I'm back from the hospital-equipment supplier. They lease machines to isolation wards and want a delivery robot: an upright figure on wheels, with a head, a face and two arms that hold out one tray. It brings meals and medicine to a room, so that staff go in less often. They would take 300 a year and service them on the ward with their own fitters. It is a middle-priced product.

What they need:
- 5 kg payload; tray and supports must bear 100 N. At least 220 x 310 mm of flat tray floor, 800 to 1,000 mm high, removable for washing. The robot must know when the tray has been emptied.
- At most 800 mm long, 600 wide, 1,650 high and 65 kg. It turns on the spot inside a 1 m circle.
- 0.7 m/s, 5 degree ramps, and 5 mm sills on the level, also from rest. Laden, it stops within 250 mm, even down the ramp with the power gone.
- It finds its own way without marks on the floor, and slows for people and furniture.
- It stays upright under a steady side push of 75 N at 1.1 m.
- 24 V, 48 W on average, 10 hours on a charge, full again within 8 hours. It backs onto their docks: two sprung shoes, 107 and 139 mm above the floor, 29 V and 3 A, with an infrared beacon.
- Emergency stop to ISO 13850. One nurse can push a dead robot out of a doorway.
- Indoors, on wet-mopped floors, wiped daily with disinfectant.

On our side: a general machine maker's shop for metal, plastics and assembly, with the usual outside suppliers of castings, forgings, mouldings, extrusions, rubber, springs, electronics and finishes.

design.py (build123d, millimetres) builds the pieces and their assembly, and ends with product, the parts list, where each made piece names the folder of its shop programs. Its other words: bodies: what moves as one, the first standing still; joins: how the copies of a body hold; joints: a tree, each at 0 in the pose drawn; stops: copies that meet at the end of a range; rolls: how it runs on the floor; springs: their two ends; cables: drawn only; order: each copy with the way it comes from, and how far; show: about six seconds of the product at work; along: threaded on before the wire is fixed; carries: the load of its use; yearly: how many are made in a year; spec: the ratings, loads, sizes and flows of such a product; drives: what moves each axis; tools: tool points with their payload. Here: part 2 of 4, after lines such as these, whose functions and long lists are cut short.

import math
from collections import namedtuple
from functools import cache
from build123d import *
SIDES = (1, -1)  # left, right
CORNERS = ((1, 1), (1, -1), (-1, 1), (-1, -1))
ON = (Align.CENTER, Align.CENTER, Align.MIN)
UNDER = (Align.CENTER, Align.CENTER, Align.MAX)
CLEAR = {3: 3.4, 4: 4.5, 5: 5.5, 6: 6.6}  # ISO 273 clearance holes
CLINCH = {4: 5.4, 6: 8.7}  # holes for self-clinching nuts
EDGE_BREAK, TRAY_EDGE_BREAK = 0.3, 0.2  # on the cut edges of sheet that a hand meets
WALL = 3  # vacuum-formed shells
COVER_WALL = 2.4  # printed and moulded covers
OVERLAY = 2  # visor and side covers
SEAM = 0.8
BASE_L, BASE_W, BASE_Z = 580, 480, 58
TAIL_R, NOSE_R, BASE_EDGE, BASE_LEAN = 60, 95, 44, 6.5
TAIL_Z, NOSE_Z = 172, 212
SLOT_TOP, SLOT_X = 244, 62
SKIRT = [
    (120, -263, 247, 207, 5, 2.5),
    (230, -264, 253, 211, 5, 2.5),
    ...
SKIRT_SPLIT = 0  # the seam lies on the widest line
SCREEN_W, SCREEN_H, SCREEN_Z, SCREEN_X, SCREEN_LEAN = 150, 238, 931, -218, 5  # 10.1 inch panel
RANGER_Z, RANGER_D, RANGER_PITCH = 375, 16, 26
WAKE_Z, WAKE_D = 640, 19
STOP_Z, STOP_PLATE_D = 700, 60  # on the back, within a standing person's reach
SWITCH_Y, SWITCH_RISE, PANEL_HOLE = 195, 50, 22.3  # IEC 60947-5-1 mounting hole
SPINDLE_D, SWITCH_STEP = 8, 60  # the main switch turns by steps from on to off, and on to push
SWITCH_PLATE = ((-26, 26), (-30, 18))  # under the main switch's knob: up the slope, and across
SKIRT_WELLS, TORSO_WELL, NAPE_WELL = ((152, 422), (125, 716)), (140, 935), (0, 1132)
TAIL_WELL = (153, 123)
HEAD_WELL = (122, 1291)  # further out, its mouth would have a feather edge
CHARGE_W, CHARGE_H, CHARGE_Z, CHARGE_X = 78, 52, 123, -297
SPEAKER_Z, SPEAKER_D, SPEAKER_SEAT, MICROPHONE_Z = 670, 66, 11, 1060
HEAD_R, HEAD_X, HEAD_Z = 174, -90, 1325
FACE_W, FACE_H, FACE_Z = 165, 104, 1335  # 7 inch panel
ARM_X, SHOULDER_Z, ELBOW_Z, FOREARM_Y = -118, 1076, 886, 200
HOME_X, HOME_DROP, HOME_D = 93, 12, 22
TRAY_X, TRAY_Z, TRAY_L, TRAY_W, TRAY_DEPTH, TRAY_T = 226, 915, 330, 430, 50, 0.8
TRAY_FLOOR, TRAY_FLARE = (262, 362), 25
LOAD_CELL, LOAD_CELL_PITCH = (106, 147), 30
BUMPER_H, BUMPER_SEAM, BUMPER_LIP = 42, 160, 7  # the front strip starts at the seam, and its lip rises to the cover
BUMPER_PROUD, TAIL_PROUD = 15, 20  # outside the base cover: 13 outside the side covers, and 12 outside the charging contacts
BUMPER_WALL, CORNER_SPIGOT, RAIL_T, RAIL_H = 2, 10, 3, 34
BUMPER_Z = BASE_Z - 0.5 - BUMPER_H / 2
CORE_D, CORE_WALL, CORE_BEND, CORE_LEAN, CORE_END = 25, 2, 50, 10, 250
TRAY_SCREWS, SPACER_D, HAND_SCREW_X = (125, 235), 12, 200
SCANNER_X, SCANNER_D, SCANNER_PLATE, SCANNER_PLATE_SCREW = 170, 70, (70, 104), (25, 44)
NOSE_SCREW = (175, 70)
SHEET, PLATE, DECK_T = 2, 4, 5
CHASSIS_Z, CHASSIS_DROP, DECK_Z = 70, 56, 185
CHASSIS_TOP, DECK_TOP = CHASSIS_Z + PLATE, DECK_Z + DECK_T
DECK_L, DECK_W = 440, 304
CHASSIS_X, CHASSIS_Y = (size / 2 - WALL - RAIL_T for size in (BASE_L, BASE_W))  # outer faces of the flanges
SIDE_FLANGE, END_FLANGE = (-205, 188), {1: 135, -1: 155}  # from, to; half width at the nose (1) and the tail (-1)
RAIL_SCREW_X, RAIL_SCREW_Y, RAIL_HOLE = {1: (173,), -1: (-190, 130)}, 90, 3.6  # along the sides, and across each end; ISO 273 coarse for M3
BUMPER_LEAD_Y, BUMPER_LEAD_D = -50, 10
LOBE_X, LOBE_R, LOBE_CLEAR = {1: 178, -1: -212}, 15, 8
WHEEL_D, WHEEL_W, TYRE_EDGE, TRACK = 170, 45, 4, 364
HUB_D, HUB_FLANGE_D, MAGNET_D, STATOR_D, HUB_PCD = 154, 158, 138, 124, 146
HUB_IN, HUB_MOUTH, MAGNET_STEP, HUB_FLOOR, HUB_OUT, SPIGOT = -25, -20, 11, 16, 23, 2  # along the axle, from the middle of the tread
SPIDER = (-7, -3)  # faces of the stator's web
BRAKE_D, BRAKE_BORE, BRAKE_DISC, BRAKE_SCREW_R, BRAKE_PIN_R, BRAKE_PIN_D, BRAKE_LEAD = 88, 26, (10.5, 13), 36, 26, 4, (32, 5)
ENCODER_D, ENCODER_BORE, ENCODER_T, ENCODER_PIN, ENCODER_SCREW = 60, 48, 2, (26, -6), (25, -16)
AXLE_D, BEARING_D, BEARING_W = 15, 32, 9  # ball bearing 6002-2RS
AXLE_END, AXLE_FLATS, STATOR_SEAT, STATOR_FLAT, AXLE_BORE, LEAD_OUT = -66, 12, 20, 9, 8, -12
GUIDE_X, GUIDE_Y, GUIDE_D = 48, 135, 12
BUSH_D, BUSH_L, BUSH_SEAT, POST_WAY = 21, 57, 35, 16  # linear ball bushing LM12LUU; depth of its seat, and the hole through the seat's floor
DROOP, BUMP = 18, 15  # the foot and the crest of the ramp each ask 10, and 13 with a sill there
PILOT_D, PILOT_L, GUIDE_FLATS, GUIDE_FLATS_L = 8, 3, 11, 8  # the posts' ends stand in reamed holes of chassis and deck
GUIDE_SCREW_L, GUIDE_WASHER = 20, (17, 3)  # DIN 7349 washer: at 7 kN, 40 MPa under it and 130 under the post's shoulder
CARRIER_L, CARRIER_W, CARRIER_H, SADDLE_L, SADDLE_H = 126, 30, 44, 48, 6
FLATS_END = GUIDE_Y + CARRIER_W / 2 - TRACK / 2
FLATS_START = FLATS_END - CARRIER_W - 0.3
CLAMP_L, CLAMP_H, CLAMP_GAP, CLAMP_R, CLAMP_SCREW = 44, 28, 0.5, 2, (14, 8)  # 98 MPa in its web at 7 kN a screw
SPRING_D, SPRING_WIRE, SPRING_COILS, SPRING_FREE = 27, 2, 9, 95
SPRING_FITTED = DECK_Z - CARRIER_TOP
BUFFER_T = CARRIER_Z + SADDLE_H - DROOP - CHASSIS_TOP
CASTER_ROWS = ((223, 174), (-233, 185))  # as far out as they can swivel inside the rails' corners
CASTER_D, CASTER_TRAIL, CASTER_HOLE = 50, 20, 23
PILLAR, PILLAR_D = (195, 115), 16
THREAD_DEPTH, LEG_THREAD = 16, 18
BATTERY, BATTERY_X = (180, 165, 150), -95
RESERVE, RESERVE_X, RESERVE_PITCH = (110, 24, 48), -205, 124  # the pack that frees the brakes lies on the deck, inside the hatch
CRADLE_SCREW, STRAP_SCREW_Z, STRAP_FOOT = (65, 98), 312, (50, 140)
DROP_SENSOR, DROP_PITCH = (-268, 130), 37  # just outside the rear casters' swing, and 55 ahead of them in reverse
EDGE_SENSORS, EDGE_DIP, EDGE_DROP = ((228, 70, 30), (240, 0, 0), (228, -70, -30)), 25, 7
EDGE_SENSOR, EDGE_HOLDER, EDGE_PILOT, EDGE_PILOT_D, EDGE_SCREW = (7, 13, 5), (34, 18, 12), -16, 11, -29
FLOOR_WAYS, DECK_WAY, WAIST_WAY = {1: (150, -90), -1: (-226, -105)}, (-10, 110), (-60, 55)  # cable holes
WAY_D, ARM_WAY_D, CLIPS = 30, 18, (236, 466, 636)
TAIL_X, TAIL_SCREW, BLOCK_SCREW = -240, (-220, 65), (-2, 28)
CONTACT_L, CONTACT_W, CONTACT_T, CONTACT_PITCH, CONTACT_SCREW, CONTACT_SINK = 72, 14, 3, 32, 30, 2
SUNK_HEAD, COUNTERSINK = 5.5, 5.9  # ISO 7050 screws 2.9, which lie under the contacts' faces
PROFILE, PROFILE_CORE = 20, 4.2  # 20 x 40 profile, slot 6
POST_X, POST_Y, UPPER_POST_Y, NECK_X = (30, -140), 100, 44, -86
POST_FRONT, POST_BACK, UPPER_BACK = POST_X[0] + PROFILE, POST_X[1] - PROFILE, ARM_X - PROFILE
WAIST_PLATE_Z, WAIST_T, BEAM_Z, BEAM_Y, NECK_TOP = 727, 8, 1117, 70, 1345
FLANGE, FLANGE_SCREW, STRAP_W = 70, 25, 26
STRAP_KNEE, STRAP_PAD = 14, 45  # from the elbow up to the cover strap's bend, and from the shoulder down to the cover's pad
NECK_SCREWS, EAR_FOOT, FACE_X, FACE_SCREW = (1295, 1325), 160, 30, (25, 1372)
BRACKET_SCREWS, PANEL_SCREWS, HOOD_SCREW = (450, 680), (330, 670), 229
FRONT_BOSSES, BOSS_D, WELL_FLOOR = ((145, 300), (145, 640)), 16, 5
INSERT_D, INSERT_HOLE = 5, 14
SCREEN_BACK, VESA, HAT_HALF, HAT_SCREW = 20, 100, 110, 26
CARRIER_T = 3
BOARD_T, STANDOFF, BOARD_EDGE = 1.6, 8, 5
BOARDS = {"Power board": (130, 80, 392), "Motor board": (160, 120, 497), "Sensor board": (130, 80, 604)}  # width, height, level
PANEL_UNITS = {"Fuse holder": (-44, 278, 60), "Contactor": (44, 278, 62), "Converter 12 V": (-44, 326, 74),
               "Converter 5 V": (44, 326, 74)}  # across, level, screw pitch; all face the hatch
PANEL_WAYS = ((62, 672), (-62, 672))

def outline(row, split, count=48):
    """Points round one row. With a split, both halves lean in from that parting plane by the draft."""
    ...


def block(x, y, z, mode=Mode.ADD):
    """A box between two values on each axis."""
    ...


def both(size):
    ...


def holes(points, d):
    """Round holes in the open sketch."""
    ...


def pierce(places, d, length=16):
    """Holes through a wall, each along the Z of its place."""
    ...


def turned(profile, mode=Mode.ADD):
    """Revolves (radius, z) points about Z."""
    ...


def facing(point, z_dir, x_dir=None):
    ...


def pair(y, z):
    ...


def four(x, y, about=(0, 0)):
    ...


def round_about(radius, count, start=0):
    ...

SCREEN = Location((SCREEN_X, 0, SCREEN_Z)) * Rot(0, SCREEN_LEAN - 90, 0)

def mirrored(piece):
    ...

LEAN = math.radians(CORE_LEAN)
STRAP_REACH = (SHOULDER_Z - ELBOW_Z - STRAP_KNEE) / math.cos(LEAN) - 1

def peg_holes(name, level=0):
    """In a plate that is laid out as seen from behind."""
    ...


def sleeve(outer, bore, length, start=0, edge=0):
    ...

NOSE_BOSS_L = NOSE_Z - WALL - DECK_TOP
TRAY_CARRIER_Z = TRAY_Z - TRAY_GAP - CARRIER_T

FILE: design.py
SPACER_L = TRAY_CARRIER_Z - ELBOW_Z - CORE_D / 2


def make_nose_boss():
    return sleeve(BOSS_D, CLEAR[4], NOSE_BOSS_L)


def make_tray_spacer():
    return sleeve(SPACER_D, CLEAR[4], SPACER_L)


# ---------------------------------------------------------------- sheet pieces: a flat blank and its bends
Flat = namedtuple("Flat", "sketch thickness bends", defaults=((),))
# A bend starts on a line of that width, at a distance from the origin along the heading; a positive angle folds up.
Bend = namedtuple("Bend", "heading start width angle radius across", defaults=(0,))


def k_factor(radius, thickness):
    return 0.38 if radius <= thickness else 0.43 if radius <= 3 * thickness else 0.5


def allowance(thickness, angle=90, radius=None):
    radius = radius or thickness
    return math.radians(abs(angle)) * (radius + k_factor(radius, thickness) * thickness)


def folded(flat):
    """Extrudes the blank and makes its bends, the outermost first."""
    t = flat.thickness
    with BuildPart() as piece:
        extrude(flat.sketch, amount=t, dir=(0, 0, 1))
        for bend in flat.bends:
            line, length = Rot(0, 0, bend.heading) * Pos(bend.start, bend.across), allowance(t, bend.angle, bend.radius)
            hinge = Axis((0, 0, t + bend.radius if bend.angle > 0 else -bend.radius), (0, -math.copysign(1, bend.angle), 0)).located(line)
            with Locations(line * Pos(length / 2, 0, t / 2)):
                Box(length, bend.width + 0.2, t + 0.2, mode=Mode.SUBTRACT)
            beyond = (line * Pos(length, 0, t / 2)).position
            flange, rest = sorted(piece.solids(), key=lambda solid: solid.distance_to(beyond))
            edge = Face.make_rect(bend.width, t, Plane.YZ).moved(line * Pos(0, 0, t / 2))
            flange = flange.translate(Plane(line).x_dir * -length).rotate(hinge, abs(bend.angle))
            add(rest.fuse(Solid.revolve(edge, abs(bend.angle), hinge), flange), mode=Mode.REPLACE)
    return piece.part


def patch(x, y, radius=0, mode=Mode.ADD):
    """A rectangle between two values on each axis of the open sketch."""
    with Locations((sum(x) / 2, sum(y) / 2)):
        if radius:
            RectangleRounded(abs(x[1] - x[0]), abs(y[1] - y[0]), radius, mode=mode)
        else:
            Rectangle(abs(x[1] - x[0]), abs(y[1] - y[0]), mode=mode)


CASTER_AXES = [(x, side * y) for x, y in CASTER_ROWS for side in SIDES]
CASTER_SCREWS = [point for caster in CASTER_AXES for point in four(CASTER_HOLE, CASTER_HOLE, caster)]
GUIDES = [(x, side * GUIDE_Y) for side in SIDES for x in both(GUIDE_X)]
RESERVE_SCREWS = [(RESERVE_X, side * RESERVE_PITCH / 2) for side in SIDES]
DROP_SCREWS = [(DROP_SENSOR[0], side * DROP_SENSOR[1] + end * DROP_PITCH / 2) for side, end in CORNERS]
FOOT_SCREWS = four(*CRADLE_SCREW, (BATTERY_X, 0))[2:] + [(BATTERY_X + 35, side * CRADLE_SCREW[1])
                                                         for side in SIDES] + [(TAIL_SCREW[0], side * TAIL_SCREW[1]) for side in SIDES]
POSTS = [(x, side * POST_Y) for x in POST_X for side in SIDES]
UPPER_POSTS = [(ARM_X, side * UPPER_POST_Y) for side in SIDES]
SCANNER_SCREWS, SCANNER_PLATE_SCREWS = four(18, 18, (SCANNER_X, 0)), four(*SCANNER_PLATE_SCREW, (SCANNER_X, 0))


def cores(posts):
    return [(x + end * PROFILE / 2, y) for x, y in posts for end in SIDES]


def across(x, y):
    return [(x, side * y) for side in SIDES]


def chassis_flat():
    """A pan with its flanges down. The wheel openings run through the side bends, and the scanner passes through a window."""
    flange = allowance(PLATE) + CHASSIS_DROP - 2 * PLATE
    end, side = CHASSIS_X - 2 * PLATE, CHASSIS_Y - 2 * PLATE
    rail = allowance(PLATE) + CHASSIS_Z - PLATE - BUMPER_Z
    with BuildSketch() as flat:
        patch(both(end - 1), both(side - 1))
        fillet(flat.vertices().group_by(Axis.X)[0], TAIL_R - 25)
        fillet(flat.vertices().group_by(Axis.X)[-1], NOSE_R - 25)
        patch(SIDE_FLANGE, both(side + flange), 5)
        for way, half in END_FLANGE.items():
            patch((0, way * (end + flange)), both(half), 5)
        for s in SIDES:
            patch(both(WHEEL_D / 2 + 5), (s * (GUIDE_Y + CARRIER_W / 2), s * (side + allowance(PLATE) + 4)), 3, Mode.SUBTRACT)
            patch(both(SADDLE_L / 2 + 6), (s * 88, s * 180), 5, Mode.SUBTRACT)
        for way, along in RAIL_SCREW_X.items():
            holes(across(way * (end + rail), RAIL_SCREW_Y) + [point for x in along for point in across(x, side + rail)], RAIL_HOLE)
            holes([(way * (end + rail), BUMPER_LEAD_Y)], BUMPER_LEAD_D)
        with Locations((SCANNER_X, 0)):
            RectangleRounded(SCANNER_PLATE[0] + 6, SCANNER_PLATE[1] + 6, 6, mode=Mode.SUBTRACT)
        holes(CASTER_SCREWS, CLINCH[6])
        holes(GUIDES, PILOT_D)
        holes(four(*PILLAR), CLEAR[6])
        holes(FOOT_SCREWS, 4)
        holes(DROP_SCREWS, 3)
        holes(FLOOR_WAYS.values(), WAY_D)
    ends = [Bend(90 - 90 * way, end, 2 * half, -90, PLATE) for way, half in END_FLANGE.items()]
    sides = [Bend(90 * s, side, SIDE_FLANGE[1] - SIDE_FLANGE[0], -90, PLATE, -s * sum(SIDE_FLANGE) / 2) for s in SIDES]
    return Flat(flat.sketch, PLATE, ends + sides)


def rail_corner(way):
    """Inner radius of a bumper rail, concentric with the base cover's corner."""
    return (NOSE_R if way > 0 else TAIL_R) - BASE_W / 2 + CHASSIS_Y


def bumper_rail_flat(way):
    """A steel band that backs the bumper from flange to flange, round the corners, with a lobe against tipping on each side; laid out from its middle."""
    radius = rail_corner(way)
    start = CHASSIS_Y - radius

    def reach(x):
        return start + allowance(RAIL_T, 90, radius) + CHASSIS_X - radius - way * x

    with BuildSketch() as flat:
        patch(both(reach(BUMPER_SEAM) - SEAM), both(RAIL_H / 2), 2)
        with Locations(*pair(reach(LOBE_X[way]), way * (LOBE_CLEAR + LOBE_R - BUMPER_Z))):
            Circle(LOBE_R)
        holes(pair(RAIL_SCREW_Y, 0) + [point for x in RAIL_SCREW_X[way] for point in pair(reach(x), 0)], 3)
        holes([(BUMPER_LEAD_Y, 0)], BUMPER_LEAD_D)
    return Flat(flat.sketch, RAIL_T, [Bend(heading, start, RAIL_H, -90, radius) for heading in (0, 180)])


def deck_flat():
    with BuildSketch() as flat:
        RectangleRounded(DECK_L, DECK_W, 30)
        with Locations((BATTERY_X, 0)):
            RectangleRounded(BATTERY[0] + 10, BATTERY[1] + 10, 6, mode=Mode.SUBTRACT)
        holes(GUIDES, PILOT_D)
        holes(four(*PILLAR), CLEAR[6])
        holes(cores(POSTS), CLEAR[5])
        holes(across(0, GUIDE_Y), CLINCH[6])
        holes(across(*NOSE_SCREW), 4)
        holes(SCANNER_PLATE_SCREWS + RESERVE_SCREWS, 4)
        holes(across(*DECK_WAY), WAY_D)
        holes([(SCANNER_X, 0)], SCANNER_D + 1)
    return Flat(flat.sketch, DECK_T)


def scanner_plate_flat():
    """Hangs under the deck, so that the scanner is changed from below with the shells on."""
    with BuildSketch() as flat:
        with Locations((SCANNER_X, 0)):
            RectangleRounded(*SCANNER_PLATE, 5)
        holes(SCANNER_SCREWS + SCANNER_PLATE_SCREWS, CLEAR[4])
        holes([(SCANNER_X, 0)], 20)
    return Flat(flat.sketch, SHEET)


def switch_plate_flat():
    with BuildSketch() as flat:
        patch(*SWITCH_PLATE, 5)
        holes([(0, 0)], PANEL_HOLE)
    return Flat(flat.sketch, OVERLAY)


def stop_plate_flat():
    """The yellow ground of the stop button."""
    with BuildSketch() as flat:
        Circle(STOP_PLATE_D / 2)
        holes([(0, 0)], PANEL_HOLE)
    return Flat(flat.sketch, OVERLAY)


def waist_plate_flat():
    with BuildSketch() as flat:
        patch((POST_BACK, POST_FRONT), both(POST_Y + 12), 5)
        holes(cores(POSTS + UPPER_POSTS), 5.8)  # ISO 273 coarse for M5
        holes(across(*WAIST_WAY), WAY_D)
        patch((-25, 25), both(65), 12, Mode.SUBTRACT)
    return Flat(flat.sketch, WAIST_T)


def buffer_ring_flat():
    with BuildSketch() as flat:
        Circle(13)
        holes([(0, 0)], GUIDE_D + 0.4)
    return Flat(flat.sketch, BUFFER_T)


def battery_cradle_flat():
    x, y, lip = BATTERY[0] / 2 - 1.5, BATTERY[1] / 2 - 1.5, allowance(SHEET) + 20
    with BuildSketch() as flat:
        patch(both(x - 2), both(y - 2), 3)
        patch(both(x + lip), both(40), 3)
        patch((-45, 15), both(y + lip), 3)
        screws = [(px - BATTERY_X, py) for px, py in FOOT_SCREWS[:4]]
        for px, _ in screws[::2]:
            patch((px - 11, px + 11), both(CRADLE_SCREW[1] + 10), 3)
        holes(screws, CLEAR[4])
    return Flat(flat.sketch, SHEET, [Bend(0, x, 80, 90, SHEET), Bend(180, x, 80, 90, SHEET), *(Bend(90 * s, y, 60, 90, SHEET, 15 * s) for s in SIDES)])


BATTERY_TOP = CHASSIS_TOP + SHEET + BATTERY[2]


def battery_strap_flat():
    """An angle across the rear posts, whose foot holds the pack down; its screws face the hatch."""
    reach, width = STRAP_FOOT
    screw = -allowance(SHEET) - (STRAP_SCREW_Z - BATTERY_TOP - 2 * SHEET)
    with BuildSketch() as flat:
        patch((screw, reach), both(width / 2), 5)
        patch((screw - 13, screw + 13), both(POST_Y + 10), 5)
        patch((screw + 16, screw + 46), both(45), 12, Mode.SUBTRACT)
        with Locations(*across(screw, POST_Y)):
            SlotOverall(CLEAR[5] + 4, CLEAR[5], mode=Mode.SUBTRACT)
    return Flat(flat.sketch, SHEET, [Bend(180, 0, width, 90, SHEET)])


TAIL_NUTS = pair(*TAIL_WELL) + pair(BLOCK_SCREW[1], CHARGE_Z + BLOCK_SCREW[0])


def tail_bracket_flat():
    """Stands across the tail, for the base cover and the charging block."""
    def level(z):
        return -allowance(SHEET) - (z - CHASSIS_TOP - 2 * SHEET)

    with BuildSketch() as flat:
        patch((level(TAIL_WELL[1] + 8), 26), both(85), 3)
        patch((level(TAIL_WELL[1] + 8), level(98)), both(TAIL_WELL[0] + 12), 3)
        patch((level(104), level(120)), both(20), 4, Mode.SUBTRACT)
        holes(across(TAIL_SCREW[0] - TAIL_X - 2 * SHEET, TAIL_SCREW[1]), CLEAR[4])
        holes([(level(z), y) for y, z in TAIL_NUTS], CLINCH[4])
    return Flat(flat.sketch, SHEET, [Bend(180, 0, 170, 90, SHEET)])


def charging_contact_flat():
    with BuildSketch() as flat:
        RectangleRounded(CONTACT_W, CONTACT_L, 2)
        holes(across(0, CONTACT_SCREW), CLEAR[3])
    return Flat(flat.sketch, CONTACT_T)


HOOD_Z = SLOT_TOP + 1
EDGE_SEATS = [Pos(x, y, HOOD_Z) * Rot(0, 0, heading) for x, y, heading in EDGE_SENSORS]


def scanner_hood_flat():
    """The black roof and back of the scanner slot."""
    start, half = POST_FRONT + 2 * SHEET, 196
    ring = outline(SKIRT[1], SKIRT_SPLIT)

    def level(z):
        return start - allowance(SHEET) - (HOOD_Z - SHEET - z)

    with BuildSketch() as flat:
        with BuildLine():
            Spline((start + 4, -half), *[(p.X * 0.975, p.Y * 0.968) for p in ring[-8::2] + ring[:9:2]], (start + 4, half))
            Polyline((start + 4, half), (level(NOSE_Z - 11), half), (level(NOSE_Z - 11), -half), (start + 4, -half))
        make_face()
        holes(across(level(HOOD_SCREW), POST_Y), CLEAR[5])
        for along, size in ((EDGE_PILOT, EDGE_PILOT_D), (EDGE_SCREW, CLEAR[3])):
            holes([(seat * Pos(along, 0, -HOOD_Z)).position for seat in EDGE_SEATS], size)
    return Flat(flat.sketch, SHEET, [Bend(180, -start, 2 * half, -90, SHEET)])


def board_holes(name):
    width, height, _ = BOARDS[name]
    return four(width / 2 - BOARD_EDGE, height / 2 - BOARD_EDGE)


STANDOFFS = [(x, y + level) for name, (_, _, level) in BOARDS.items() for x, y in board_holes(name)]


def unit_screws(name):
    x, level, pitch = PANEL_UNITS[name]
    return [(x + side * pitch / 2, level) for side in SIDES]


def board_panel_flat():
    with BuildSketch() as flat:
        patch(both(POST_Y + 10), (HOOD_Z + 8, 712), 5)
        for y, z in FRONT_BOSSES:
            patch(both(y + 12), (z - 30, z + 30), 5)
            holes(pair(y, z), CLEAR[4])
        peg_holes("Apron boss low")
        peg_holes("Apron boss high")
        holes([point for z in PANEL_SCREWS for point in pair(POST_Y, z)], CLEAR[5])
        holes(STANDOFFS, 4.2)  # self-clinching standoffs M3
        holes([point for name in PANEL_UNITS for point in unit_screws(name)], CLINCH[4])
        holes(PANEL_WAYS, WAY_D)
    return Flat(flat.sketch, SHEET)


def shell_bracket_flat():
    with BuildSketch() as flat:
        patch((POST_Y - 10, POST_Y + 12), (SKIRT_WELLS[0][1] - 11, SKIRT_WELLS[1][1] + 11), 3)
        for y, z in SKIRT_WELLS:
            patch((POST_Y - 10, y + 10), (z - 11, z + 11), 3)
        holes(SKIRT_WELLS, 4)
        with Locations(*[(POST_Y, z) for z in BRACKET_SCREWS]):
            SlotOverall(CLEAR[5] + 2, CLEAR[5], mode=Mode.SUBTRACT)
    return Flat(flat.sketch, PLATE)


def chest_rail_flat():
    """A channel: staff push the robot by its back."""
    web, half = 18, TORSO_WELL[0] + 10
    with BuildSketch() as flat:
        patch(both(half), both(web + allowance(SHEET) + 11), 4)
        holes(pair(TORSO_WELL[0], 0), CLEAR[4])
        holes(pair(UPPER_POST_Y, 0), CLEAR[5])
        peg_holes("Chest boss", TORSO_WELL[1])
    return Flat(flat.sketch, SHEET, [Bend(90 * s, web, 2 * half, 90, SHEET) for s in SIDES])


def shoulder_beam_flat():
    start = BEAM_Y - 2 * PLATE
    shoulder = start + allowance(PLATE) + BEAM_Z - PLATE - SHOULDER_Z
    with BuildSketch() as flat:
        patch(both(38), both(shoulder + 37), 5)
        patch((0, NECK_X - ARM_X + 23), both(20), 5)
        holes(cores(across(0, UPPER_POST_Y) + [(NECK_X - ARM_X, 0)]), CLEAR[5])
        holes(across(0, shoulder), ARM_WAY_D)
        for centre in across(0, shoulder):
            holes(four(FLANGE_SCREW, FLANGE_SCREW, centre), CLINCH[6])
    return Flat(flat.sketch, PLATE, [Bend(90 * s, start, 76, -90, PLATE) for s in SIDES])


def arm_flange_flat():
    with BuildSketch() as flat:
        RectangleRounded(FLANGE, FLANGE, 8)
        holes([(0, 0)], CORE_D + 0.3)
        holes(four(FLANGE_SCREW, FLANGE_SCREW), CLEAR[6])
    return Flat(flat.sketch, PLATE)


def cover_strap_flat():
    length, setback = allowance(SHEET, CORE_LEAN), SHEET * math.tan(LEAN / 2)
    elbow = 2 * setback - length - STRAP_KNEE
    with BuildSketch() as flat:
        patch((elbow - 9, STRAP_REACH + 8), both(STRAP_W / 2), 3)
        holes([(elbow, 0), (STRAP_REACH, 0)], CLINCH[4])
    return Flat(flat.sketch, SHEET, [Bend(180, -setback, STRAP_W, -CORE_LEAN, SHEET)])


HAT = SCREEN * Pos(0, 0, -SCREEN_BACK - SHEET)
HAT_KNEES = [(HAT * Pos(end * HAT_HALF, 0, -SHEET)).position for end in SIDES]  # centres of the upper and lower bend
HAT_SCREWS = [knee.Z + end * (3 * SHEET + HAT_SCREW) for knee, end in zip(HAT_KNEES, SIDES)]


def screen_bracket_flat():
    """A hat that holds screen and computer off the upper posts."""
    feet, webs = [], []
    with BuildSketch() as flat:
        for knee, end, heading in zip(HAT_KNEES, SIDES, (0, 180)):
            angle = 90 - end * SCREEN_LEAN
            foot = HAT_HALF + allowance(SHEET, angle) + UPPER_BACK - 2 * SHEET - knee.X
            screw = foot + allowance(SHEET) + HAT_SCREW
            patch((-end * 10, end * (screw + 10)), both(60), 4)
            holes(across(end * screw, UPPER_POST_Y), CLEAR[5])
            feet.append(Bend(heading, foot, 120, 90, SHEET))
            webs.append(Bend(heading, HAT_HALF, 120, -angle, SHEET))
        holes(four(VESA / 2, VESA / 2), CLEAR[4])  # VESA 100
        patch((-98, -66), both(35), 6, Mode.SUBTRACT)
    return Flat(flat.sketch, SHEET, feet + webs)


def head_bracket_flat():
    start = EAR_FOOT - 2 * PLATE
    ear = start + allowance(PLATE) + HEAD_X - (NECK_X - PROFILE + PLATE)
    with BuildSketch() as flat:
        patch(both(HEAD_WELL[0] + 11), (HEAD_WELL[1] - 11 - HEAD_Z, 15), 5)
        patch(both(ear + 11), both(15), 4)
        holes(pair(HEAD_WELL[0], HEAD_WELL[1] - HEAD_Z), CLEAR[4])
        holes([(0, z - HEAD_Z) for z in NECK_SCREWS], CLEAR[5])
        holes(pair(ear, 0), CLINCH[4])
        peg_holes("Cheek boss", HEAD_Z)
    return Flat(flat.sketch, PLATE, [Bend(heading, start, 30, -90, PLATE) for heading in (0, 180)])


def face_bracket_flat():
    """A Z from the neck post to the back of the face display; X runs up from the top of the post."""
    second = allowance(SHEET) + FACE_X - (NECK_X + PROFILE) - 4 * SHEET
    screws = second + allowance(SHEET) + FACE_SCREW[1] - NECK_TOP - 3 * SHEET
    with BuildSketch() as flat:
        patch((NECK_SCREWS[0] - NECK_TOP - 10, screws + 9), both(35), 4)
        holes([(z - NECK_TOP, 0) for z in NECK_SCREWS], CLEAR[5])
        holes(across(screws, FACE_SCREW[0]), CLEAR[4])
    return Flat(flat.sketch, SHEET, [Bend(0, second, 70, -90, SHEET), Bend(0, 0, 70, 90, SHEET)])


LOAD_CELL_SCREWS = [(x, y + end) for x, y in four(*LOAD_CELL) for end in both(LOAD_CELL_PITCH / 2)]


def tray_carrier_flat():
    """Spans both hands and carries the load cells; four lips guide the tray onto them, and stand clear of it."""
    angle = 90 - TRAY_FLARE
    x, y = (size / 2 - CARRIER_T * math.tan(math.radians(angle) / 2) for size in TRAY_FLOOR)
    lip, screws = allowance(CARRIER_T, angle) + 14, [sx - TRAY_X for sx in TRAY_SCREWS]
    with BuildSketch() as flat:
        patch(both(x - 8), both(y - 8), 12)
        patch((screws[0] - 12, screws[1] + 12), both(FOREARM_Y + 10), 6)
        patch(both(x + lip), both(40), 4)
        patch((55, 95), both(y + lip), 4)
        for a, b in CORNERS:
            patch((a * 25, a * 90), (b * 30, b * 110), 12, Mode.SUBTRACT)
        holes([point for sx in screws for point in across(sx, FOREARM_Y)], CLEAR[4] + 0.3)
        holes(four(*LOAD_CELL), 14)
        holes(LOAD_CELL_SCREWS, CLEAR[3])
    bends = [Bend(0, x, 80, angle, CARRIER_T), Bend(180, x, 80, angle, CARRIER_T), *(Bend(90 * s, y, 40, angle, CARRIER_T, -75 * s) for s in SIDES)]
    return Flat(flat.sketch, CARRIER_T, bends)


def make_bumper_rail_front():
    return folded(bumper_rail_flat(1))


def make_bumper_rail_rear():
    with BuildPart() as rail:
        add(folded(bumper_rail_flat(-1)))
        broad = [edge for face in rail.faces() if 2 * face.area / face.outer_wire().length > 2 * RAIL_T for edge in face.outer_wire().edges()]
        chamfer([edge for edge in broad if broad.count(edge) == 1], EDGE_BREAK)
    return rail.part


def make_chassis():
    with BuildPart() as chassis:
        add(folded(chassis_flat()))
        for side in SIDES:
            block(both(WHEEL_D / 2 + 5), (side * TRACK / 2, side * BASE_W), (-PLATE, PLATE), Mode.SUBTRACT)
    return chassis.part


def make_scanner_plate():
    return folded(scanner_plate_flat())


def make_switch_plate():
    return folded(switch_plate_flat())


def make_stop_plate():
    return folded(stop_plate_flat())


def make_deck():
    return folded(deck_flat())


def make_waist_plate():
    return folded(waist_plate_flat())


def make_buffer_ring():
    return folded(buffer_ring_flat())


def make_battery_cradle():
    return folded(battery_cradle_flat())


def make_battery_strap():
    return folded(battery_strap_flat())


def make_tail_bracket():
    return folded(tail_bracket_flat())


def make_charging_contact():
    with BuildPart() as contact:
        add(folded(charging_contact_flat()))
        with Locations(*upright(across(0, CONTACT_SCREW), CONTACT_T)):
            CounterSinkHole(CLEAR[3] / 2, COUNTERSINK / 2, counter_sink_angle=90)
    return contact.part


def make_scanner_hood():
    return folded(scanner_hood_flat())


def make_board_panel():
    return folded(board_panel_flat())


def make_shell_bracket():
    return folded(shell_bracket_flat())


def make_chest_rail():
    return folded(chest_rail_flat())


def make_shoulder_beam():
    return folded(shoulder_beam_flat())


def make_arm_flange():
    return folded(arm_flange_flat())


def make_cover_strap():
    return folded(cover_strap_flat())


def make_screen_bracket():
    return folded(screen_bracket_flat())


def make_head_bracket():
    return folded(head_bracket_flat())


def make_face_bracket():
    return folded(face_bracket_flat())


def make_tray_carrier():
    return folded(tray_carrier_flat())


# ---------------------------------------------------------------- frame
def profile_section():
    groove = [(3.1, -1), (3.1, 1.8), (5.5, 1.8), (5.5, 3.2), (2.7, 6)]  # half width, depth
    half = PROFILE / 2
    mouths = [Location((x, side * half), 90 + side * 90) for x in both(half) for side in SIDES] + [Location((end * PROFILE, 0), end * 90) for end in SIDES]
    with BuildSketch() as section:
        RectangleRounded(2 * PROFILE, PROFILE, 1.5)
        with Locations(*mouths):
            Polygon(*groove, *[(-x, y) for x, y in groove[::-1]], align=None, mode=Mode.SUBTRACT)
        hollow = [(2.6, -8.2), (2.6, -6.1), (6, -2.7), (6, 2.7), (2.6, 6.1), (2.6, 8.2)]
        Polygon(*hollow, *[(-x, -y) for x, y in hollow], align=None, mode=Mode.SUBTRACT)
        holes(cores([(0, 0)]), PROFILE_CORE)
    return section.sketch


LOWER_POST_L, UPPER_POST_L, NECK_POST_L = WAIST_PLATE_Z - DECK_TOP, BEAM_Z - WAIST_PLATE_Z - WAIST_T, NECK_TOP - BEAM_Z - PLATE


def post(length, tapped_ends):
    with BuildPart() as piece:
        extrude(profile_section(), amount=length)
        pierce([(x, y, z) for x, y in cores([(0, 0)]) for z in tapped_ends], 5, 2 * THREAD_DEPTH)
    return piece.part


def make_lower_post():
    return post(LOWER_POST_L, (0, LOWER_POST_L))


def make_upper_post():
    return post(UPPER_POST_L, (0, UPPER_POST_L))


def make_neck_post():
    return post(NECK_POST_L, (0,))


CORE_ROOT = BEAM_Y + 1
CORE_KNEE = FOREARM_Y - (SHOULDER_Z - ELBOW_Z) * math.tan(LEAN)
CORE_LEAD_X, CORE_LEAD_D = 50, 12  # where the leads of button and load cells leave the tube; their plugs pass it


@cache
def make_arm_core_left():
    corners = [(ARM_X, CORE_ROOT, SHOULDER_Z), (ARM_X, CORE_KNEE, SHOULDER_Z), (ARM_X, FOREARM_Y, ELBOW_Z), (CORE_END, FOREARM_Y, ELBOW_Z)]
    with BuildPart() as core:
        with BuildLine() as path:
            FilletPolyline(*corners, radius=CORE_BEND)
        with BuildSketch(Plane(origin=corners[0], z_dir=(0, 1, 0))):
            Circle(CORE_D / 2)
            holes([(0, 0)], CORE_D - 2 * CORE_WALL)
        sweep(path=path.line)
        pierce([(x, FOREARM_Y, ELBOW_Z + CORE_D / 2) for x in TRAY_SCREWS], CLEAR[4])
        pierce([(HAND_SCREW_X, FOREARM_Y, ELBOW_Z - CORE_D / 2)], CLEAR[4])
        pierce([(CORE_LEAD_X, FOREARM_Y, ELBOW_Z - CORE_D / 2)], CORE_LEAD_D)
    return core.part


def make_arm_core_right():
    return mirrored(make_arm_core_left())


NUT_BAR_D, NUT_BAR_START = 20.64, TRAY_SCREWS[0] - 10  # 13/16 inch bar
NUT_BAR_THREADS = (*TRAY_SCREWS, HAND_SCREW_X)


def make_nut_bar():
    """Bonded into the end of an arm core, whose wall is too thin for the screws of tray carrier and hand."""
    with BuildPart() as bar:
        with Locations((0, 0, NUT_BAR_START)):
            Cylinder(NUT_BAR_D / 2, CORE_END - NUT_BAR_START, align=ON)
        pierce([facing((0, 0, z), (1, 0, 0)) for z in NUT_BAR_THREADS], 4, CORE_D)
    return bar.part


# ---------------------------------------------------------------- suspension and hub motors
LEG_L, PILOT_R = DECK_Z - CHASSIS_TOP, (PILOT_D - 0.1) / 2  # the play lets the carrier line its posts up before their screws are tightened
GUIDE_END = [(PILOT_R - 0.3, -PILOT_L), (PILOT_R, 0.3 - PILOT_L), (PILOT_R, 0), (GUIDE_D / 2 - 0.2, 0), (GUIDE_D / 2, 0.7)]
PILLAR_END = [(PILLAR_D / 2 - 0.5, 0), (PILLAR_D / 2, 0.5)]


def leg(end):
    """A bar with two like ends, each tapped M6."""
    profile = [(0, end[0][1]), *end]
    with BuildPart() as piece:
        turned([*profile, *[(r, LEG_L - z) for r, z in profile[::-1]]])
        pierce([(0, 0, end[0][1]), (0, 0, LEG_L - end[0][1])], 6, 2 * LEG_THREAD)
    return piece.part

def make_guide_post():
    """Hardened and ground shafting 12 h6, with spanner flats above the bush's travel."""
    with BuildPart() as piece:
        add(leg(GUIDE_END))
        for side in SIDES:
            block((side * GUIDE_FLATS / 2, side * GUIDE_D), both(GUIDE_D), (LEG_L - GUIDE_FLATS_L, LEG_L), Mode.SUBTRACT)
    return piece.part


def make_deck_pillar():
    return leg(PILLAR_END)


def make_guide_bush():
    """It stands out of the carrier and centres the spring. The balls are left out"""
    return sleeve(BUSH_D - 0.02, GUIDE_D + 0.04, BUSH_L, edge=0.5)


def make_spring():
    return sleeve(SPRING_D, SPRING_D - 2 * SPRING_WIRE, SPRING_FITTED)


def make_wheel_carrier():
    """Its saddle carries the axle and sinks through the chassis; the bushings stand on shoulders in its wings."""
    with BuildPart() as carrier:
        block(both(CARRIER_L / 2), both(CARRIER_W / 2), (SADDLE_H, CARRIER_H))
        Box(SADDLE_L, CARRIER_W, SADDLE_H, align=ON)
        with Locations(*upright(pair(GUIDE_X, 0), CARRIER_H)):
            CounterSinkHole(BUSH_D / 2, BUSH_D / 2 + 0.3, BUSH_SEAT, counter_sink_angle=90)
            Hole(POST_WAY / 2)
        pierce(four(*CLAMP_SCREW), 6, 2 * THREAD_DEPTH)
    return carrier.part


def make_axle_clamp():
    """Its groove is shallower than the axle's flats, so the screws squeeze them against the carrier."""
    with BuildPart() as clamp:
        Box(CLAMP_L, CARRIER_W, CLAMP_H, align=UNDER)
        Box(AXLE_D, CARRIER_W, AXLE_FLATS - CLAMP_GAP, align=UNDER, mode=Mode.SUBTRACT)
        fillet(clamp.edges().filter_by(Axis.Y).group_by(Axis.Z)[1], CLAMP_R)
        chamfer(clamp.edges().filter_by(Axis.Y).group_by(Axis.Z)[-1].sort_by(Axis.X)[1:3], 0.5)
        pierce(four(*CLAMP_SCREW), CLEAR[6], 3 * CLAMP_H)
    return clamp.part


COVER_FACE, BORE_END = HUB_MOUTH + SPIGOT, LEAD_OUT + 6
BEARINGS_AT = (HUB_FLOOR, COVER_FACE - BEARING_W)
JOURNAL, SHANK, COLLAR_D, STATOR_PRESS = AXLE_D - 0.01, AXLE_D - 0.1, 24, STATOR_SEAT + 0.04  # seats 15 g6: the inner rings stand still
AXLE_SHOULDER = COVER_FACE + 0.2  # end float, so that the cover can't preload the bearings
AXLE_OUTBOARD = [(JOURNAL / 2 - 0.5, HUB_FLOOR + BEARING_W), (JOURNAL / 2, HUB_FLOOR + BEARING_W - 0.5), (JOURNAL / 2, HUB_FLOOR),
                 (STATOR_PRESS / 2 - 0.5, HUB_FLOOR),
                 (STATOR_PRESS / 2, HUB_FLOOR - 0.5), (STATOR_PRESS / 2, SPIDER[0]), (COLLAR_D / 2, SPIDER[0])]
AXLE_INBOARD = [(SHANK / 2 - 0.5, AXLE_END), (SHANK / 2, AXLE_END + 0.5), (SHANK / 2, BEARINGS_AT[1] - 2), (JOURNAL / 2, BEARINGS_AT[1] - 1),
                (JOURNAL / 2, AXLE_SHOULDER),
                (STATOR_SEAT / 2, AXLE_SHOULDER), (STATOR_SEAT / 2, COVER_FACE + 1), (COLLAR_D / 2, COVER_FACE + 1)]


def make_axle():
    """Stands still; hollow for the cables. The ends of its flats hold it in the carrier both ways."""
    with BuildPart() as axle:
        turned([(0, AXLE_END), *AXLE_INBOARD, *AXLE_OUTBOARD[::-1], (0, AXLE_OUTBOARD[0][1])])
        turned([(0, AXLE_END), (AXLE_BORE / 2, AXLE_END), (AXLE_BORE / 2, BORE_END - 1.45), (0, BORE_END)], Mode.SUBTRACT)
        for side in SIDES:
            block((side * AXLE_FLATS / 2, side * 20), both(20), (FLATS_START, FLATS_END), Mode.SUBTRACT)
        block((STATOR_FLAT, 20), both(20), (SPIDER[0], HUB_FLOOR), Mode.SUBTRACT)
        pierce([facing((8, 0, LEAD_OUT), (1, 0, 0))], AXLE_BORE - 0.2)
    return axle.part


HUB_BOSS_R, HUB_TIP, COVER_TIP, SEAT_LIP = 24, 27, -30, 14
HUB_EDGE = 0.5  # chamfer on the open rim of each flange
SEAT_R = (BEARING_D - 0.02) / 2  # bearing seats 32 N7
RING_SEAT, RING_TOP = (ENCODER_BORE - 0.04) / 2, COVER_FACE + ENCODER_T
HUB_CUP = [(MAGNET_D / 2 + 0.5, HUB_MOUTH), (MAGNET_D / 2, HUB_MOUTH + 0.5), (MAGNET_D / 2, MAGNET_STEP), (MAGNET_D / 2 - 3, MAGNET_STEP),
           (MAGNET_D / 2 - 3, HUB_FLOOR),
           (SEAT_R + 0.5, HUB_FLOOR), (SEAT_R, HUB_FLOOR + 0.5), (SEAT_R, HUB_FLOOR + BEARING_W), (SEAT_LIP, HUB_FLOOR + BEARING_W)]
HUB_RIM = [(HUB_D / 2 - 0.5, HUB_MOUTH), (HUB_D / 2, HUB_MOUTH + 1), (HUB_D / 2, -HUB_MOUTH), (HUB_FLANGE_D / 2, -HUB_MOUTH)]
HUB_CHAMFER = [(HUB_FLANGE_D / 2 - HUB_EDGE, HUB_OUT), (HUB_FLANGE_D / 2, HUB_OUT - HUB_EDGE)]
HUB_BACK = [(HUB_BOSS_R, HUB_TIP), (HUB_BOSS_R + 5, HUB_OUT)]
COVER_SEAT = [(SEAT_R + 0.5, RING_TOP), (SEAT_R, RING_TOP - 0.5), (SEAT_R, BEARINGS_AT[1]), (SEAT_LIP, BEARINGS_AT[1])]
COVER_SPIGOT = [(RING_SEAT - 0.3, RING_TOP), (RING_SEAT, RING_TOP - 0.3), (RING_SEAT, COVER_FACE), (MAGNET_D / 2 - 0.53, COVER_FACE),
                (MAGNET_D / 2 - 0.03, COVER_FACE - 0.5), (MAGNET_D / 2 - 0.03, HUB_MOUTH), (HUB_FLANGE_D / 2, HUB_MOUTH)]
COVER_BACK = [(HUB_BOSS_R, COVER_TIP), (HUB_BOSS_R + 5, HUB_IN), (HUB_FLANGE_D / 2 - HUB_EDGE, HUB_IN), (HUB_FLANGE_D / 2, HUB_IN + HUB_EDGE)]
HUB_SCREWS, BRAKE_SCREWS, BRAKE_PINS = round_about(HUB_PCD / 2, 6), round_about(BRAKE_SCREW_R, 3, 60), round_about(BRAKE_PIN_R, 3)
HUB_THREAD, PIN_HOLE, PIN_DEPTH = 10, BRAKE_PIN_D + 0.2, 5


def make_hub_shell():
    relief = HUB_FLOOR + BEARING_W + 0.5
    with BuildPart() as shell:
        turned([*HUB_CUP, (SEAT_LIP, relief), (0, relief), (0, HUB_TIP), *HUB_BACK, *HUB_CHAMFER, *HUB_RIM[::-1]][::-1])
        pierce([(x, y, HUB_MOUTH) for x, y in HUB_SCREWS], 4, 2 * HUB_THREAD)
        pierce([(x, y, HUB_FLOOR) for x, y in BRAKE_PINS], PIN_HOLE, 2 * PIN_DEPTH)
    return shell.part


def make_hub_cover():
    with BuildPart() as cover:
        turned([*COVER_SEAT, (SEAT_LIP, COVER_TIP), *COVER_BACK, *COVER_SPIGOT[::-1]])
        pierce([(x, y, HUB_IN) for x, y in HUB_SCREWS], CLEAR[4])
    return cover.part


def make_tyre():
    """Bonded on the rim, and shut in between the flanges of shell and cover."""
    with BuildPart() as tyre:
        Cylinder(WHEEL_D / 2, WHEEL_W)
        fillet(tyre.edges().filter_by(GeomType.CIRCLE), TYRE_EDGE)
        half = [(HUB_D / 2, -HUB_MOUTH), (HUB_FLANGE_D / 2 + 0.3, -HUB_MOUTH), (HUB_FLANGE_D / 2 + 0.8, WHEEL_W / 2), (0, WHEEL_W / 2)]
        turned([*[(r, -z) for r, z in half[::-1]], *half], Mode.SUBTRACT)
    return tyre.part


def bare_board(name):
    with BuildPart() as board:
        with BuildSketch():
            Rectangle(*BOARDS[name][:2])
            holes(board_holes(name), 3.2)
        extrude(amount=BOARD_T)
    return board.part


def make_power_board():
    return bare_board("Power board")


def make_motor_board():
    return bare_board("Motor board")


def make_sensor_board():
    return bare_board("Sensor board")


# ---------------------------------------------------------------- bought parts
def hex_socket(across_flats, top, depth):
    with BuildSketch(Plane.XY.offset(top)) as socket:
        RegularPolygon(across_flats / 2, 6, major_radius=False)
    extrude(socket.sketch, amount=-depth, mode=Mode.SUBTRACT)


HEADS = {  # diameter, height, key
    "ISO4762": {3: (5.5, 3, 2.5), 4: (7, 4, 3), 5: (8.5, 5, 4), 6: (10, 6, 5)},
    "ISO7380": {3: (5.7, 1.65, 2), 4: (7.6, 2.2, 2.5), 5: (9.5, 2.75, 3), 6: (10.5, 3.3, 4)},
}


@cache
def make_screw(standard, d, length):
    head, height, key = HEADS[standard][d]
    crown = [(head / 2, 0.9 * height), (0.45 * head, height)] if standard == "ISO4762" else [(head / 2, 0.15 * height), (0.4 * head, 0.6 * height),
                                                                                             (0.22 * head, height)]
    with BuildPart() as screw:
        turned([(0, -length), (0.39 * d, -length), (d / 2, 0.12 * d - length), (d / 2, 0), (head / 2, 0), *crown, (0, height)])
        hex_socket(key, height, 0.55 * height)
    return screw.part


def solid_of_turning(*profile):
    with BuildPart() as piece:
        turned(profile)
    return piece.part


def make_tapping_screw(length):
    return solid_of_turning((0, -length), (0.3, -length), (1.45, 2.3 - length), (1.45, 0), (2.75, 0), (2.75, 1.4), (1.8, 2.4), (0, 2.4))


def make_contact_screw(length):
    return solid_of_turning((0, -length), (0.3, -length), (1.45, 2.3 - length), (1.45, 1.45 - SUNK_HEAD / 2), (SUNK_HEAD / 2, 0), (0, 0))


def make_slot_nut(thread):
    """For slot 6; z = 0 is the profile's face, and the slot runs along X. Its sprung ball bears on the slot's floor and keeps it at its height."""
    half = [(3.4, -4.8), (5, -3.2), (5, -1.8), (2.9, -1.8), (2.9, -0.4)]
    with BuildPart() as nut:
        with BuildSketch(Plane.YZ.offset(3)):
            Polygon(*half, *[(-y, z) for y, z in half[::-1]], align=None)
        extrude(amount=8, both=True)
        Hole(thread / 2)
        with Locations((7, 0, -4.5)):
            Sphere(1.5)
    return nut.part


def make_clinch_nut(d):
    shank, (body, height) = CLINCH[d] / 2, {4: (3.95, 2), 6: (5.5, 4)}[d]
    return solid_of_turning((d / 2, -0.9), (shank, -0.9), (shank, 0), (body, 0), (body, height), (d / 2, height))


def make_washer_screw(d, length):
    """With a captive washer; z = 0 is the washer's underside."""
    with BuildPart() as screw:
        with Locations((0, 0, 1)):
            add(make_screw("ISO7380", d, length))
        Cylinder(d / 2 + 2.5, 1, align=ON)
    return screw.part


def make_guide_screw():
    """Its thick captive washer bridges the pilot hole; z = 0 is the washer's underside."""
    across_washer, thickness = GUIDE_WASHER
    with BuildPart() as screw:
        with Locations((0, 0, thickness)):
            add(make_screw("ISO4762", 6, GUIDE_SCREW_L))
        Cylinder(across_washer / 2, thickness, align=ON)
    return screw.part


def make_stator():
    """27 wound teeth on a web with a D bore, whose hub centres the brake; three Hall sensors lie in the slots."""
    with BuildPart() as stator:
        (back, front), hub, room = SPIDER, BRAKE_BORE / 2, BRAKE_D / 2 + 0.5
        yoke, shoe = room + 4, STATOR_D / 2 - 1.3
        turned([(0, back), (yoke, back), (yoke, 10), (room, 10), (room, front), (hub, front), (hub, 8.5), (hub - 0.5, 9), (0, 9)])
        with Locations((0, 0, 2)):
            with PolarLocations((yoke + shoe - 1) / 2, 27):
                Box(shoe - yoke, 4.4, 16)
                Box(shoe - yoke - 2, 10.2, 22)
            with PolarLocations(shoe, 27):
                Box(2, 11.4, 16)
        with BuildSketch():
            Circle(STATOR_SEAT / 2)
            patch((STATOR_FLAT + 0.05, 20), both(20), mode=Mode.SUBTRACT)
        extrude(amount=20, both=True, mode=Mode.SUBTRACT)
        pierce([*BRAKE_SCREWS, BRAKE_LEAD], CLEAR[3])
        pierce([ENCODER_PIN, ENCODER_SCREW], 3)
    return stator.part


def make_encoder_head():
    """A pin and a screw place it on the stator's web, 1 off the ring."""
    web = SPIDER[0]
    with BuildPart() as head:
        block((21, 30), (-12, -1), (RING_TOP + 1, web))
        block((21, 30), (-20, -12), (web - 2.5, web))
        pierce([(*ENCODER_SCREW, web)], CLEAR[3])
        with Locations((*ENCODER_PIN, web)):
            Cylinder(1.45, 3, align=ON)
    return head.part


def make_brake_body():
    """Coil, springs, armature and pressure plate; the springs squeeze the disc when the coil is dead."""
    bore, eye, rim, (near, far) = BRAKE_BORE / 2 + 0.05, BRAKE_PIN_R + 4, BRAKE_D / 2, BRAKE_DISC
    with BuildPart() as body:
        turned([(bore, SPIDER[1]), (rim, SPIDER[1]), (rim, far + 2), (eye, far + 2), (eye, far), (rim - 3.5, far), (rim - 3.5, near), (bore, near)])
        pierce([(x, y, SPIDER[1]) for x, y in BRAKE_SCREWS], 3)
    return body.part


def make_brake_disc():
    """Three pins stand in the hub shell's floor."""
    near, far, top = BRAKE_DISC[0] + 0.1, BRAKE_DISC[1] - 0.1, HUB_FLOOR - 0.3
    bore, hub, rim = BRAKE_PIN_R - 4, BRAKE_PIN_R + 3.5, BRAKE_D / 2 - 4
    with BuildPart() as disc:
        turned([(bore, near), (rim, near), (rim, far), (hub, far), (hub, top), (bore, top)])
        with Locations(*[(x, y, top) for x, y in BRAKE_PINS]):
            Cylinder(BRAKE_PIN_D / 2, PIN_DEPTH - 0.5, align=ON)
        chamfer(disc.edges().group_by(Axis.Z)[-1], 0.5)
    return disc.part


def edge_plan(way, out, level, deeper=0, short=0):
    """From the seam round the nose (1) or the tail (-1), so far outside the chassis; deeper at that end, and short of the seam."""
    with BuildSketch(Plane.XY.offset(BUMPER_Z + level)) as plan:
        patch((BUMPER_SEAM + way * (SEAM / 2 + short), way * (CHASSIS_X + out + deeper)), both(CHASSIS_Y + out))
        fillet(plan.vertices().group_by(Axis.X)[-1 if way > 0 else 0], rail_corner(way) + out)
    return plan.sketch


def safety_edge(way):
    """A hollow rubber strip with a contact along its whole length: it trips after 2 and gives 12 more. Its foot grips the rail's edges.

    Nothing of it is bent: three straight lengths are vulcanised onto the spigots of two corners, which are moulded to their radius.
    """
    half, foot, wall, cover = BUMPER_H / 2, RAIL_H / 2 + 0.2, BUMPER_WALL, BASE_W / 2 - CHASSIS_Y
    depth, deeper, corner = cover + BUMPER_PROUD, (TAIL_PROUD - BUMPER_PROUD) * (way < 0), rail_corner(way) + CORNER_SPIGOT
    with BuildPart() as chamber:
        extrude(edge_plan(way, depth - wall, 0, deeper, wall), amount=half - wall, both=True)
        extrude(edge_plan(way, RAIL_T + wall, 0), amount=half, both=True, mode=Mode.SUBTRACT)
        for side, end in CORNERS:
            block((way * (CHASSIS_X - corner), way * BASE_L), (side * (CHASSIS_Y - corner), side * BASE_W), (end * (half - 2 * wall), end * half), Mode.SUBTRACT)
    with BuildPart() as edge:
        extrude(edge_plan(way, depth, 0, deeper), amount=half, both=True)
        rims = [e for e in edge.edges().filter_by(Plane.XY) if abs(e.center().X - BUMPER_SEAM) > SEAM and (way < 0 or e.center().Z < BUMPER_Z)]
        fillet(rims, wall)
        if way > 0:
            loft([edge_plan(way, depth, half), edge_plan(way, cover + wall, half + BUMPER_LIP)])
            loft([edge_plan(way, depth - 2 * wall, half), edge_plan(way, cover, half + BUMPER_LIP)], mode=Mode.SUBTRACT)
        extrude(edge_plan(way, 0.5, 0), amount=half, both=True, mode=Mode.SUBTRACT)
        extrude(edge_plan(way, RAIL_T + 0.1, 0), amount=foot, both=True, mode=Mode.SUBTRACT)
        block((BUMPER_SEAM, LOBE_X[way] + way * (LOBE_R + 1)), both(CHASSIS_Y + RAIL_T + 0.1), (0, BUMPER_Z), Mode.SUBTRACT)
        add(chamber.part, mode=Mode.SUBTRACT)
        with Locations(facing((way * (CHASSIS_X + RAIL_T + 1), BUMPER_LEAD_Y, BUMPER_Z), (-way, 0, 0))):
            Cylinder(BUMPER_LEAD_D / 2 - 1, RAIL_T + PLATE + 3, align=ON)
    return edge.part


def make_bumper_front():
    return safety_edge(1)


def make_bumper_rear():
    return safety_edge(-1)


def make_bump_stop():
    height = SPRING_FITTED - BUMP
    return solid_of_turning((0, -height), (8, -height), (10, 3 - height), (10, 0), (3, 0), (3, 10), (0, 10))


def make_caster_plate():
    with BuildPart() as plate:
        with BuildSketch(Plane.XY.offset(CHASSIS_Z)):
            RectangleRounded(60, 60, 6)
            holes(four(CASTER_HOLE, CASTER_HOLE), CLEAR[6])
        extrude(amount=-3)
        turned([(0, 55), (9, 55), (9, 57.9), (5, 57.9), (5, 62), (21, 62), (19, 67), (0, 67)])
    return plate.part


def make_caster_fork():
    axle = (-CASTER_TRAIL, CASTER_D / 2)
    with BuildPart() as fork:
        turned([(5.05, 58), (22, 58), (22, 61.95), (5.05, 61.95)])
        with BuildSketch(Plane.XZ.offset(10.2), Plane.XZ.offset(-12.7)):
            Polygon((-17, 58), (axle[0] - 8, axle[1] + 3), (axle[0] - 5, axle[1] - 7), (axle[0] + 7, axle[1] - 7), (17, 58), align=None)
        extrude(amount=2.5)
        with Locations(facing((axle[0], 0, axle[1]), (0, 1, 0))):
            Cylinder(3, 29)
    return fork.part


def make_caster_wheel():
    with BuildPart() as wheel:
        Cylinder(CASTER_D / 2, 20)
        fillet(wheel.edges().filter_by(GeomType.CIRCLE), 4)
        Hole(3.05)
    return wheel.part


BATTERY_SOCKET = (70, 20)


def make_battery():
    """With a carrying handle and a shrouded, keyed socket."""
    top, (x, y) = BATTERY[2], BATTERY_SOCKET
    with BuildPart() as pack:
        Box(*BATTERY, align=ON)
        fillet(pack.edges(), 4)
        block(both(8), both(58), (top, top + 28))
        block(both(8), both(48), (top, top + 22), Mode.SUBTRACT)
        block((x - 5, x + 5), (y - 9, y + 9), (top, top + 8))
    return pack.part


def make_scanner():
    with BuildPart() as scanner:
        r = SCANNER_D / 2
        turned([(0, 0), (r, 0), (r, 27), (r - 3, 29), (r - 5, 48), (r - 8, 51), (0, 51)])
        pierce([(x - SCANNER_X, y) for x, y in SCANNER_SCREWS], 4, 20)
    return scanner.part


def make_ranger():
    with BuildPart() as ranger:
        block(both(23), both(11), (-14.6, -13))
        block(both(6), both(3), (-20, -14.6))
        with Locations(*[(side * RANGER_PITCH / 2, 0, -13) for side in SIDES]):
            Cylinder(RANGER_D / 2 - 0.1, 12, align=ON)
    return ranger.part


def eared_box(width, depth, height, pitch, screw=4):
    """A potted unit with two screw ears along X."""
    with BuildPart() as unit:
        with BuildSketch():
            SlotOverall(pitch + 3 * screw, 3 * screw)
            holes(pair(pitch / 2, 0), CLEAR[screw])
        extrude(amount=2)
        with BuildSketch():
            RectangleRounded(width, depth, 3)
        extrude(amount=height)
    return unit.part


def make_reserve_battery():
    return eared_box(*RESERVE, RESERVE_PITCH)


def make_drop_sensor():
    return eared_box(28, 13, 14, DROP_PITCH, 3)


def make_edge_sensor():
    with BuildPart() as sensor:
        Box(*EDGE_SENSOR, align=UNDER)
        pierce(across(0, 3), 4, 1)
    return sensor.part


def make_fuse_holder():
    return eared_box(44, 22, 26, PANEL_UNITS["Fuse holder"][2])


def make_contactor():
    return eared_box(44, 44, 38, PANEL_UNITS["Contactor"][2])


def make_converter():
    with BuildPart() as unit:
        add(eared_box(58, 44, 22, PANEL_UNITS["Converter 5 V"][2]))
        with Locations((0, 0, 22)):
            with GridLocations(7, 0, 7, 1):
                Box(3.5, 50, 10, mode=Mode.SUBTRACT)
    return unit.part


def make_speaker():
    r = SPEAKER_D / 2
    return solid_of_turning((0, -28), (18, -28), (18, -16), (14, -16), (r - 4, -3), (r, -3), (r, 0), (r - 5, 0), (9, -8), (0, -5))


def make_stop_button():
    return solid_of_turning((0, -14), (11, -14), (11, 0), (15, 0), (15, 3), (10, 3), (10, 7), (18, 7), (18, 11), (15, 14), (8, 15.5), (0, 16))


def make_switch_bezel():
    with BuildPart() as bezel:
        with BuildSketch():
            SlotOverall(46, 35)
        extrude(amount=4)
        chamfer(bezel.edges().group_by(Axis.Z)[-1], 1.5)
        Cylinder(11, 14, align=UNDER)
        pierce([(0, 0, 0)], SPINDLE_D + 0.2, 30)
    return bezel.part


def make_switch_knob():
    """Its spindle reaches through the bezel into the switch."""
    with BuildPart() as knob:
        turned([(0, -21), (SPINDLE_D / 2, -21), (SPINDLE_D / 2, 4.1), (13, 4.1), (13, 8), (0, 8)])
        block(both(13), both(3), (8, 15))
    return knob.part


def make_switch_block():
    """Screws onto the stem from behind and clamps the cover."""
    with BuildPart() as body:
        turned([(0, -15), (11, -15), (11, -WALL), (14.5, -WALL), (14.5, -17), (0, -17)])
        block(both(12), both(14), (-38, -17))
        pierce([(0, 0, -15)], SPINDLE_D + 0.2, 8.2)
    return body.part


def push_button(hole, depth):
    r = hole / 2
    return solid_of_turning((0, -depth), (r, -depth), (r, 0), (r + 2, 0), (r + 1.5, 1.6), (r - 2, 1.6), (r - 2, 1), (r - 2.6, 1), (r - 2.6, 2), (0, 2.2))


def make_microphone():
    return solid_of_turning((0, -8), (4.9, -8), (4.9, -0.3), (0, -0.3))


def make_screen_case():
    with BuildPart() as case:
        with BuildSketch():
            RectangleRounded(SCREEN_H, SCREEN_W, 6)
        extrude(amount=-7)
        block(both(SCREEN_H / 2 + 5), both(SCREEN_W / 2 + 5), (-SCREEN_BACK, -7))
        add(make_screen_glass(), mode=Mode.SUBTRACT)
        pierce([(x, y, -SCREEN_BACK) for x, y in four(VESA / 2, VESA / 2)], 4)
    return case.part


def make_screen_glass():
    with BuildPart() as glass:
        Box(217, 136, 1.5, align=UNDER)
    return glass.part


def make_computer():
    with BuildPart() as unit:
        with BuildSketch():
            RectangleRounded(VESA + 16, VESA + 16, 5)
            holes(four(VESA / 2, VESA / 2), CLEAR[4])
        extrude(amount=2)
        Box(84, 112, 32, align=ON)
        with Locations((0, 0, 32)):
            with GridLocations(0, 8, 1, 13):
                Box(90, 4, 10, mode=Mode.SUBTRACT)
        pierce([facing((25, 56, 14), (0, 1, 0))], 6)
    return unit.part


def make_antenna():
    return solid_of_turning((0, -6), (3, -6), (3, 0), (4.5, 0), (4.5, 14), (3.5, 50), (0, 51))


def make_face_display():
    with BuildPart() as display:
        Box(FACE_H, FACE_W, 10, align=ON)
        pierce(across(FACE_SCREW[1] - FACE_Z, FACE_SCREW[0]), 4)
    return display.part


def make_motor_rotor():
    """Back iron and magnets; it lies on the step in the hub shell."""
    return sleeve(MAGNET_D - 0.06, STATOR_D + 1.2, 18, MAGNET_STEP - 18)


def make_encoder_ring():
    """Centred on the cover's spigot."""
    bore, rim = ENCODER_BORE / 2, ENCODER_D / 2
    return solid_of_turning((bore + 0.5, COVER_FACE), (rim, COVER_FACE), (rim, RING_TOP), (bore, RING_TOP), (bore, COVER_FACE + 0.5))


def make_bearing_inner_ring():
    return sleeve(20.4, AXLE_D, BEARING_W)


def make_bearing_outer_ring():
    return sleeve(BEARING_D, 20.9, BEARING_W, edge=0.3)


def make_standoff():
    return sleeve(4.2, 3, STANDOFF)


def make_insert():
    return sleeve(INSERT_D, 4, 8, -8)


def make_wake_button():
    return push_button(WAKE_D - 0.2, 26)


def make_wake_nut():
    return sleeve(25, WAKE_D - 0.2, 3)


def make_home_button():
    """Two barbs on sprung arms catch behind the forearm's wall."""
    r, catch = HOME_D / 2 - 0.1, -COVER_WALL - 0.4
    with BuildPart() as button:
        add(push_button(2 * r, 10))
        with BuildSketch(Plane.XZ):
            for side in SIDES:
                Polygon(*[(side * x, z) for x, z in ((r - 1, catch), (r - 1, catch - 3), (r - 0.2, catch - 3), (r + 0.6, catch))][::side], align=None)
        extrude(amount=2, both=True)
    return button.part


def make_grommet(panel, hole=WAY_D):
    """z = 0 is the panel's near face."""
    r = hole / 2
    return solid_of_turning((r - 2.5, 1.5), (r - 2.5, -panel - 1.5), (r - 0.5, -panel - 1.5), (r + 0.7, -panel), (r, -panel), (r, 0), (r + 2, 0), (r + 2, 1.5))


def make_axle_sleeve():
    return sleeve(AXLE_BORE - 0.3, AXLE_BORE - 0.9, 8, -8)


def make_core_sleeve():
    return sleeve(CORE_LEAD_D - 0.1, CORE_LEAD_D - 1.4, 3, 0.8)


def make_cable_clip():
    """A P-clip; its leg lies on z = 0."""
    reach = POST_X[0] - PROFILE / 2 - DECK_WAY[0]
    with BuildPart() as clip:
        block(both(6), (-7, reach), (0, SHEET))
        with Locations(facing((0, reach, 0), (1, 0, 0))):
            Cylinder(12.5, 12)
            Cylinder(11.2, 12, mode=Mode.SUBTRACT)
        pierce([(0, 0)], CLEAR[5])
    return clip.part
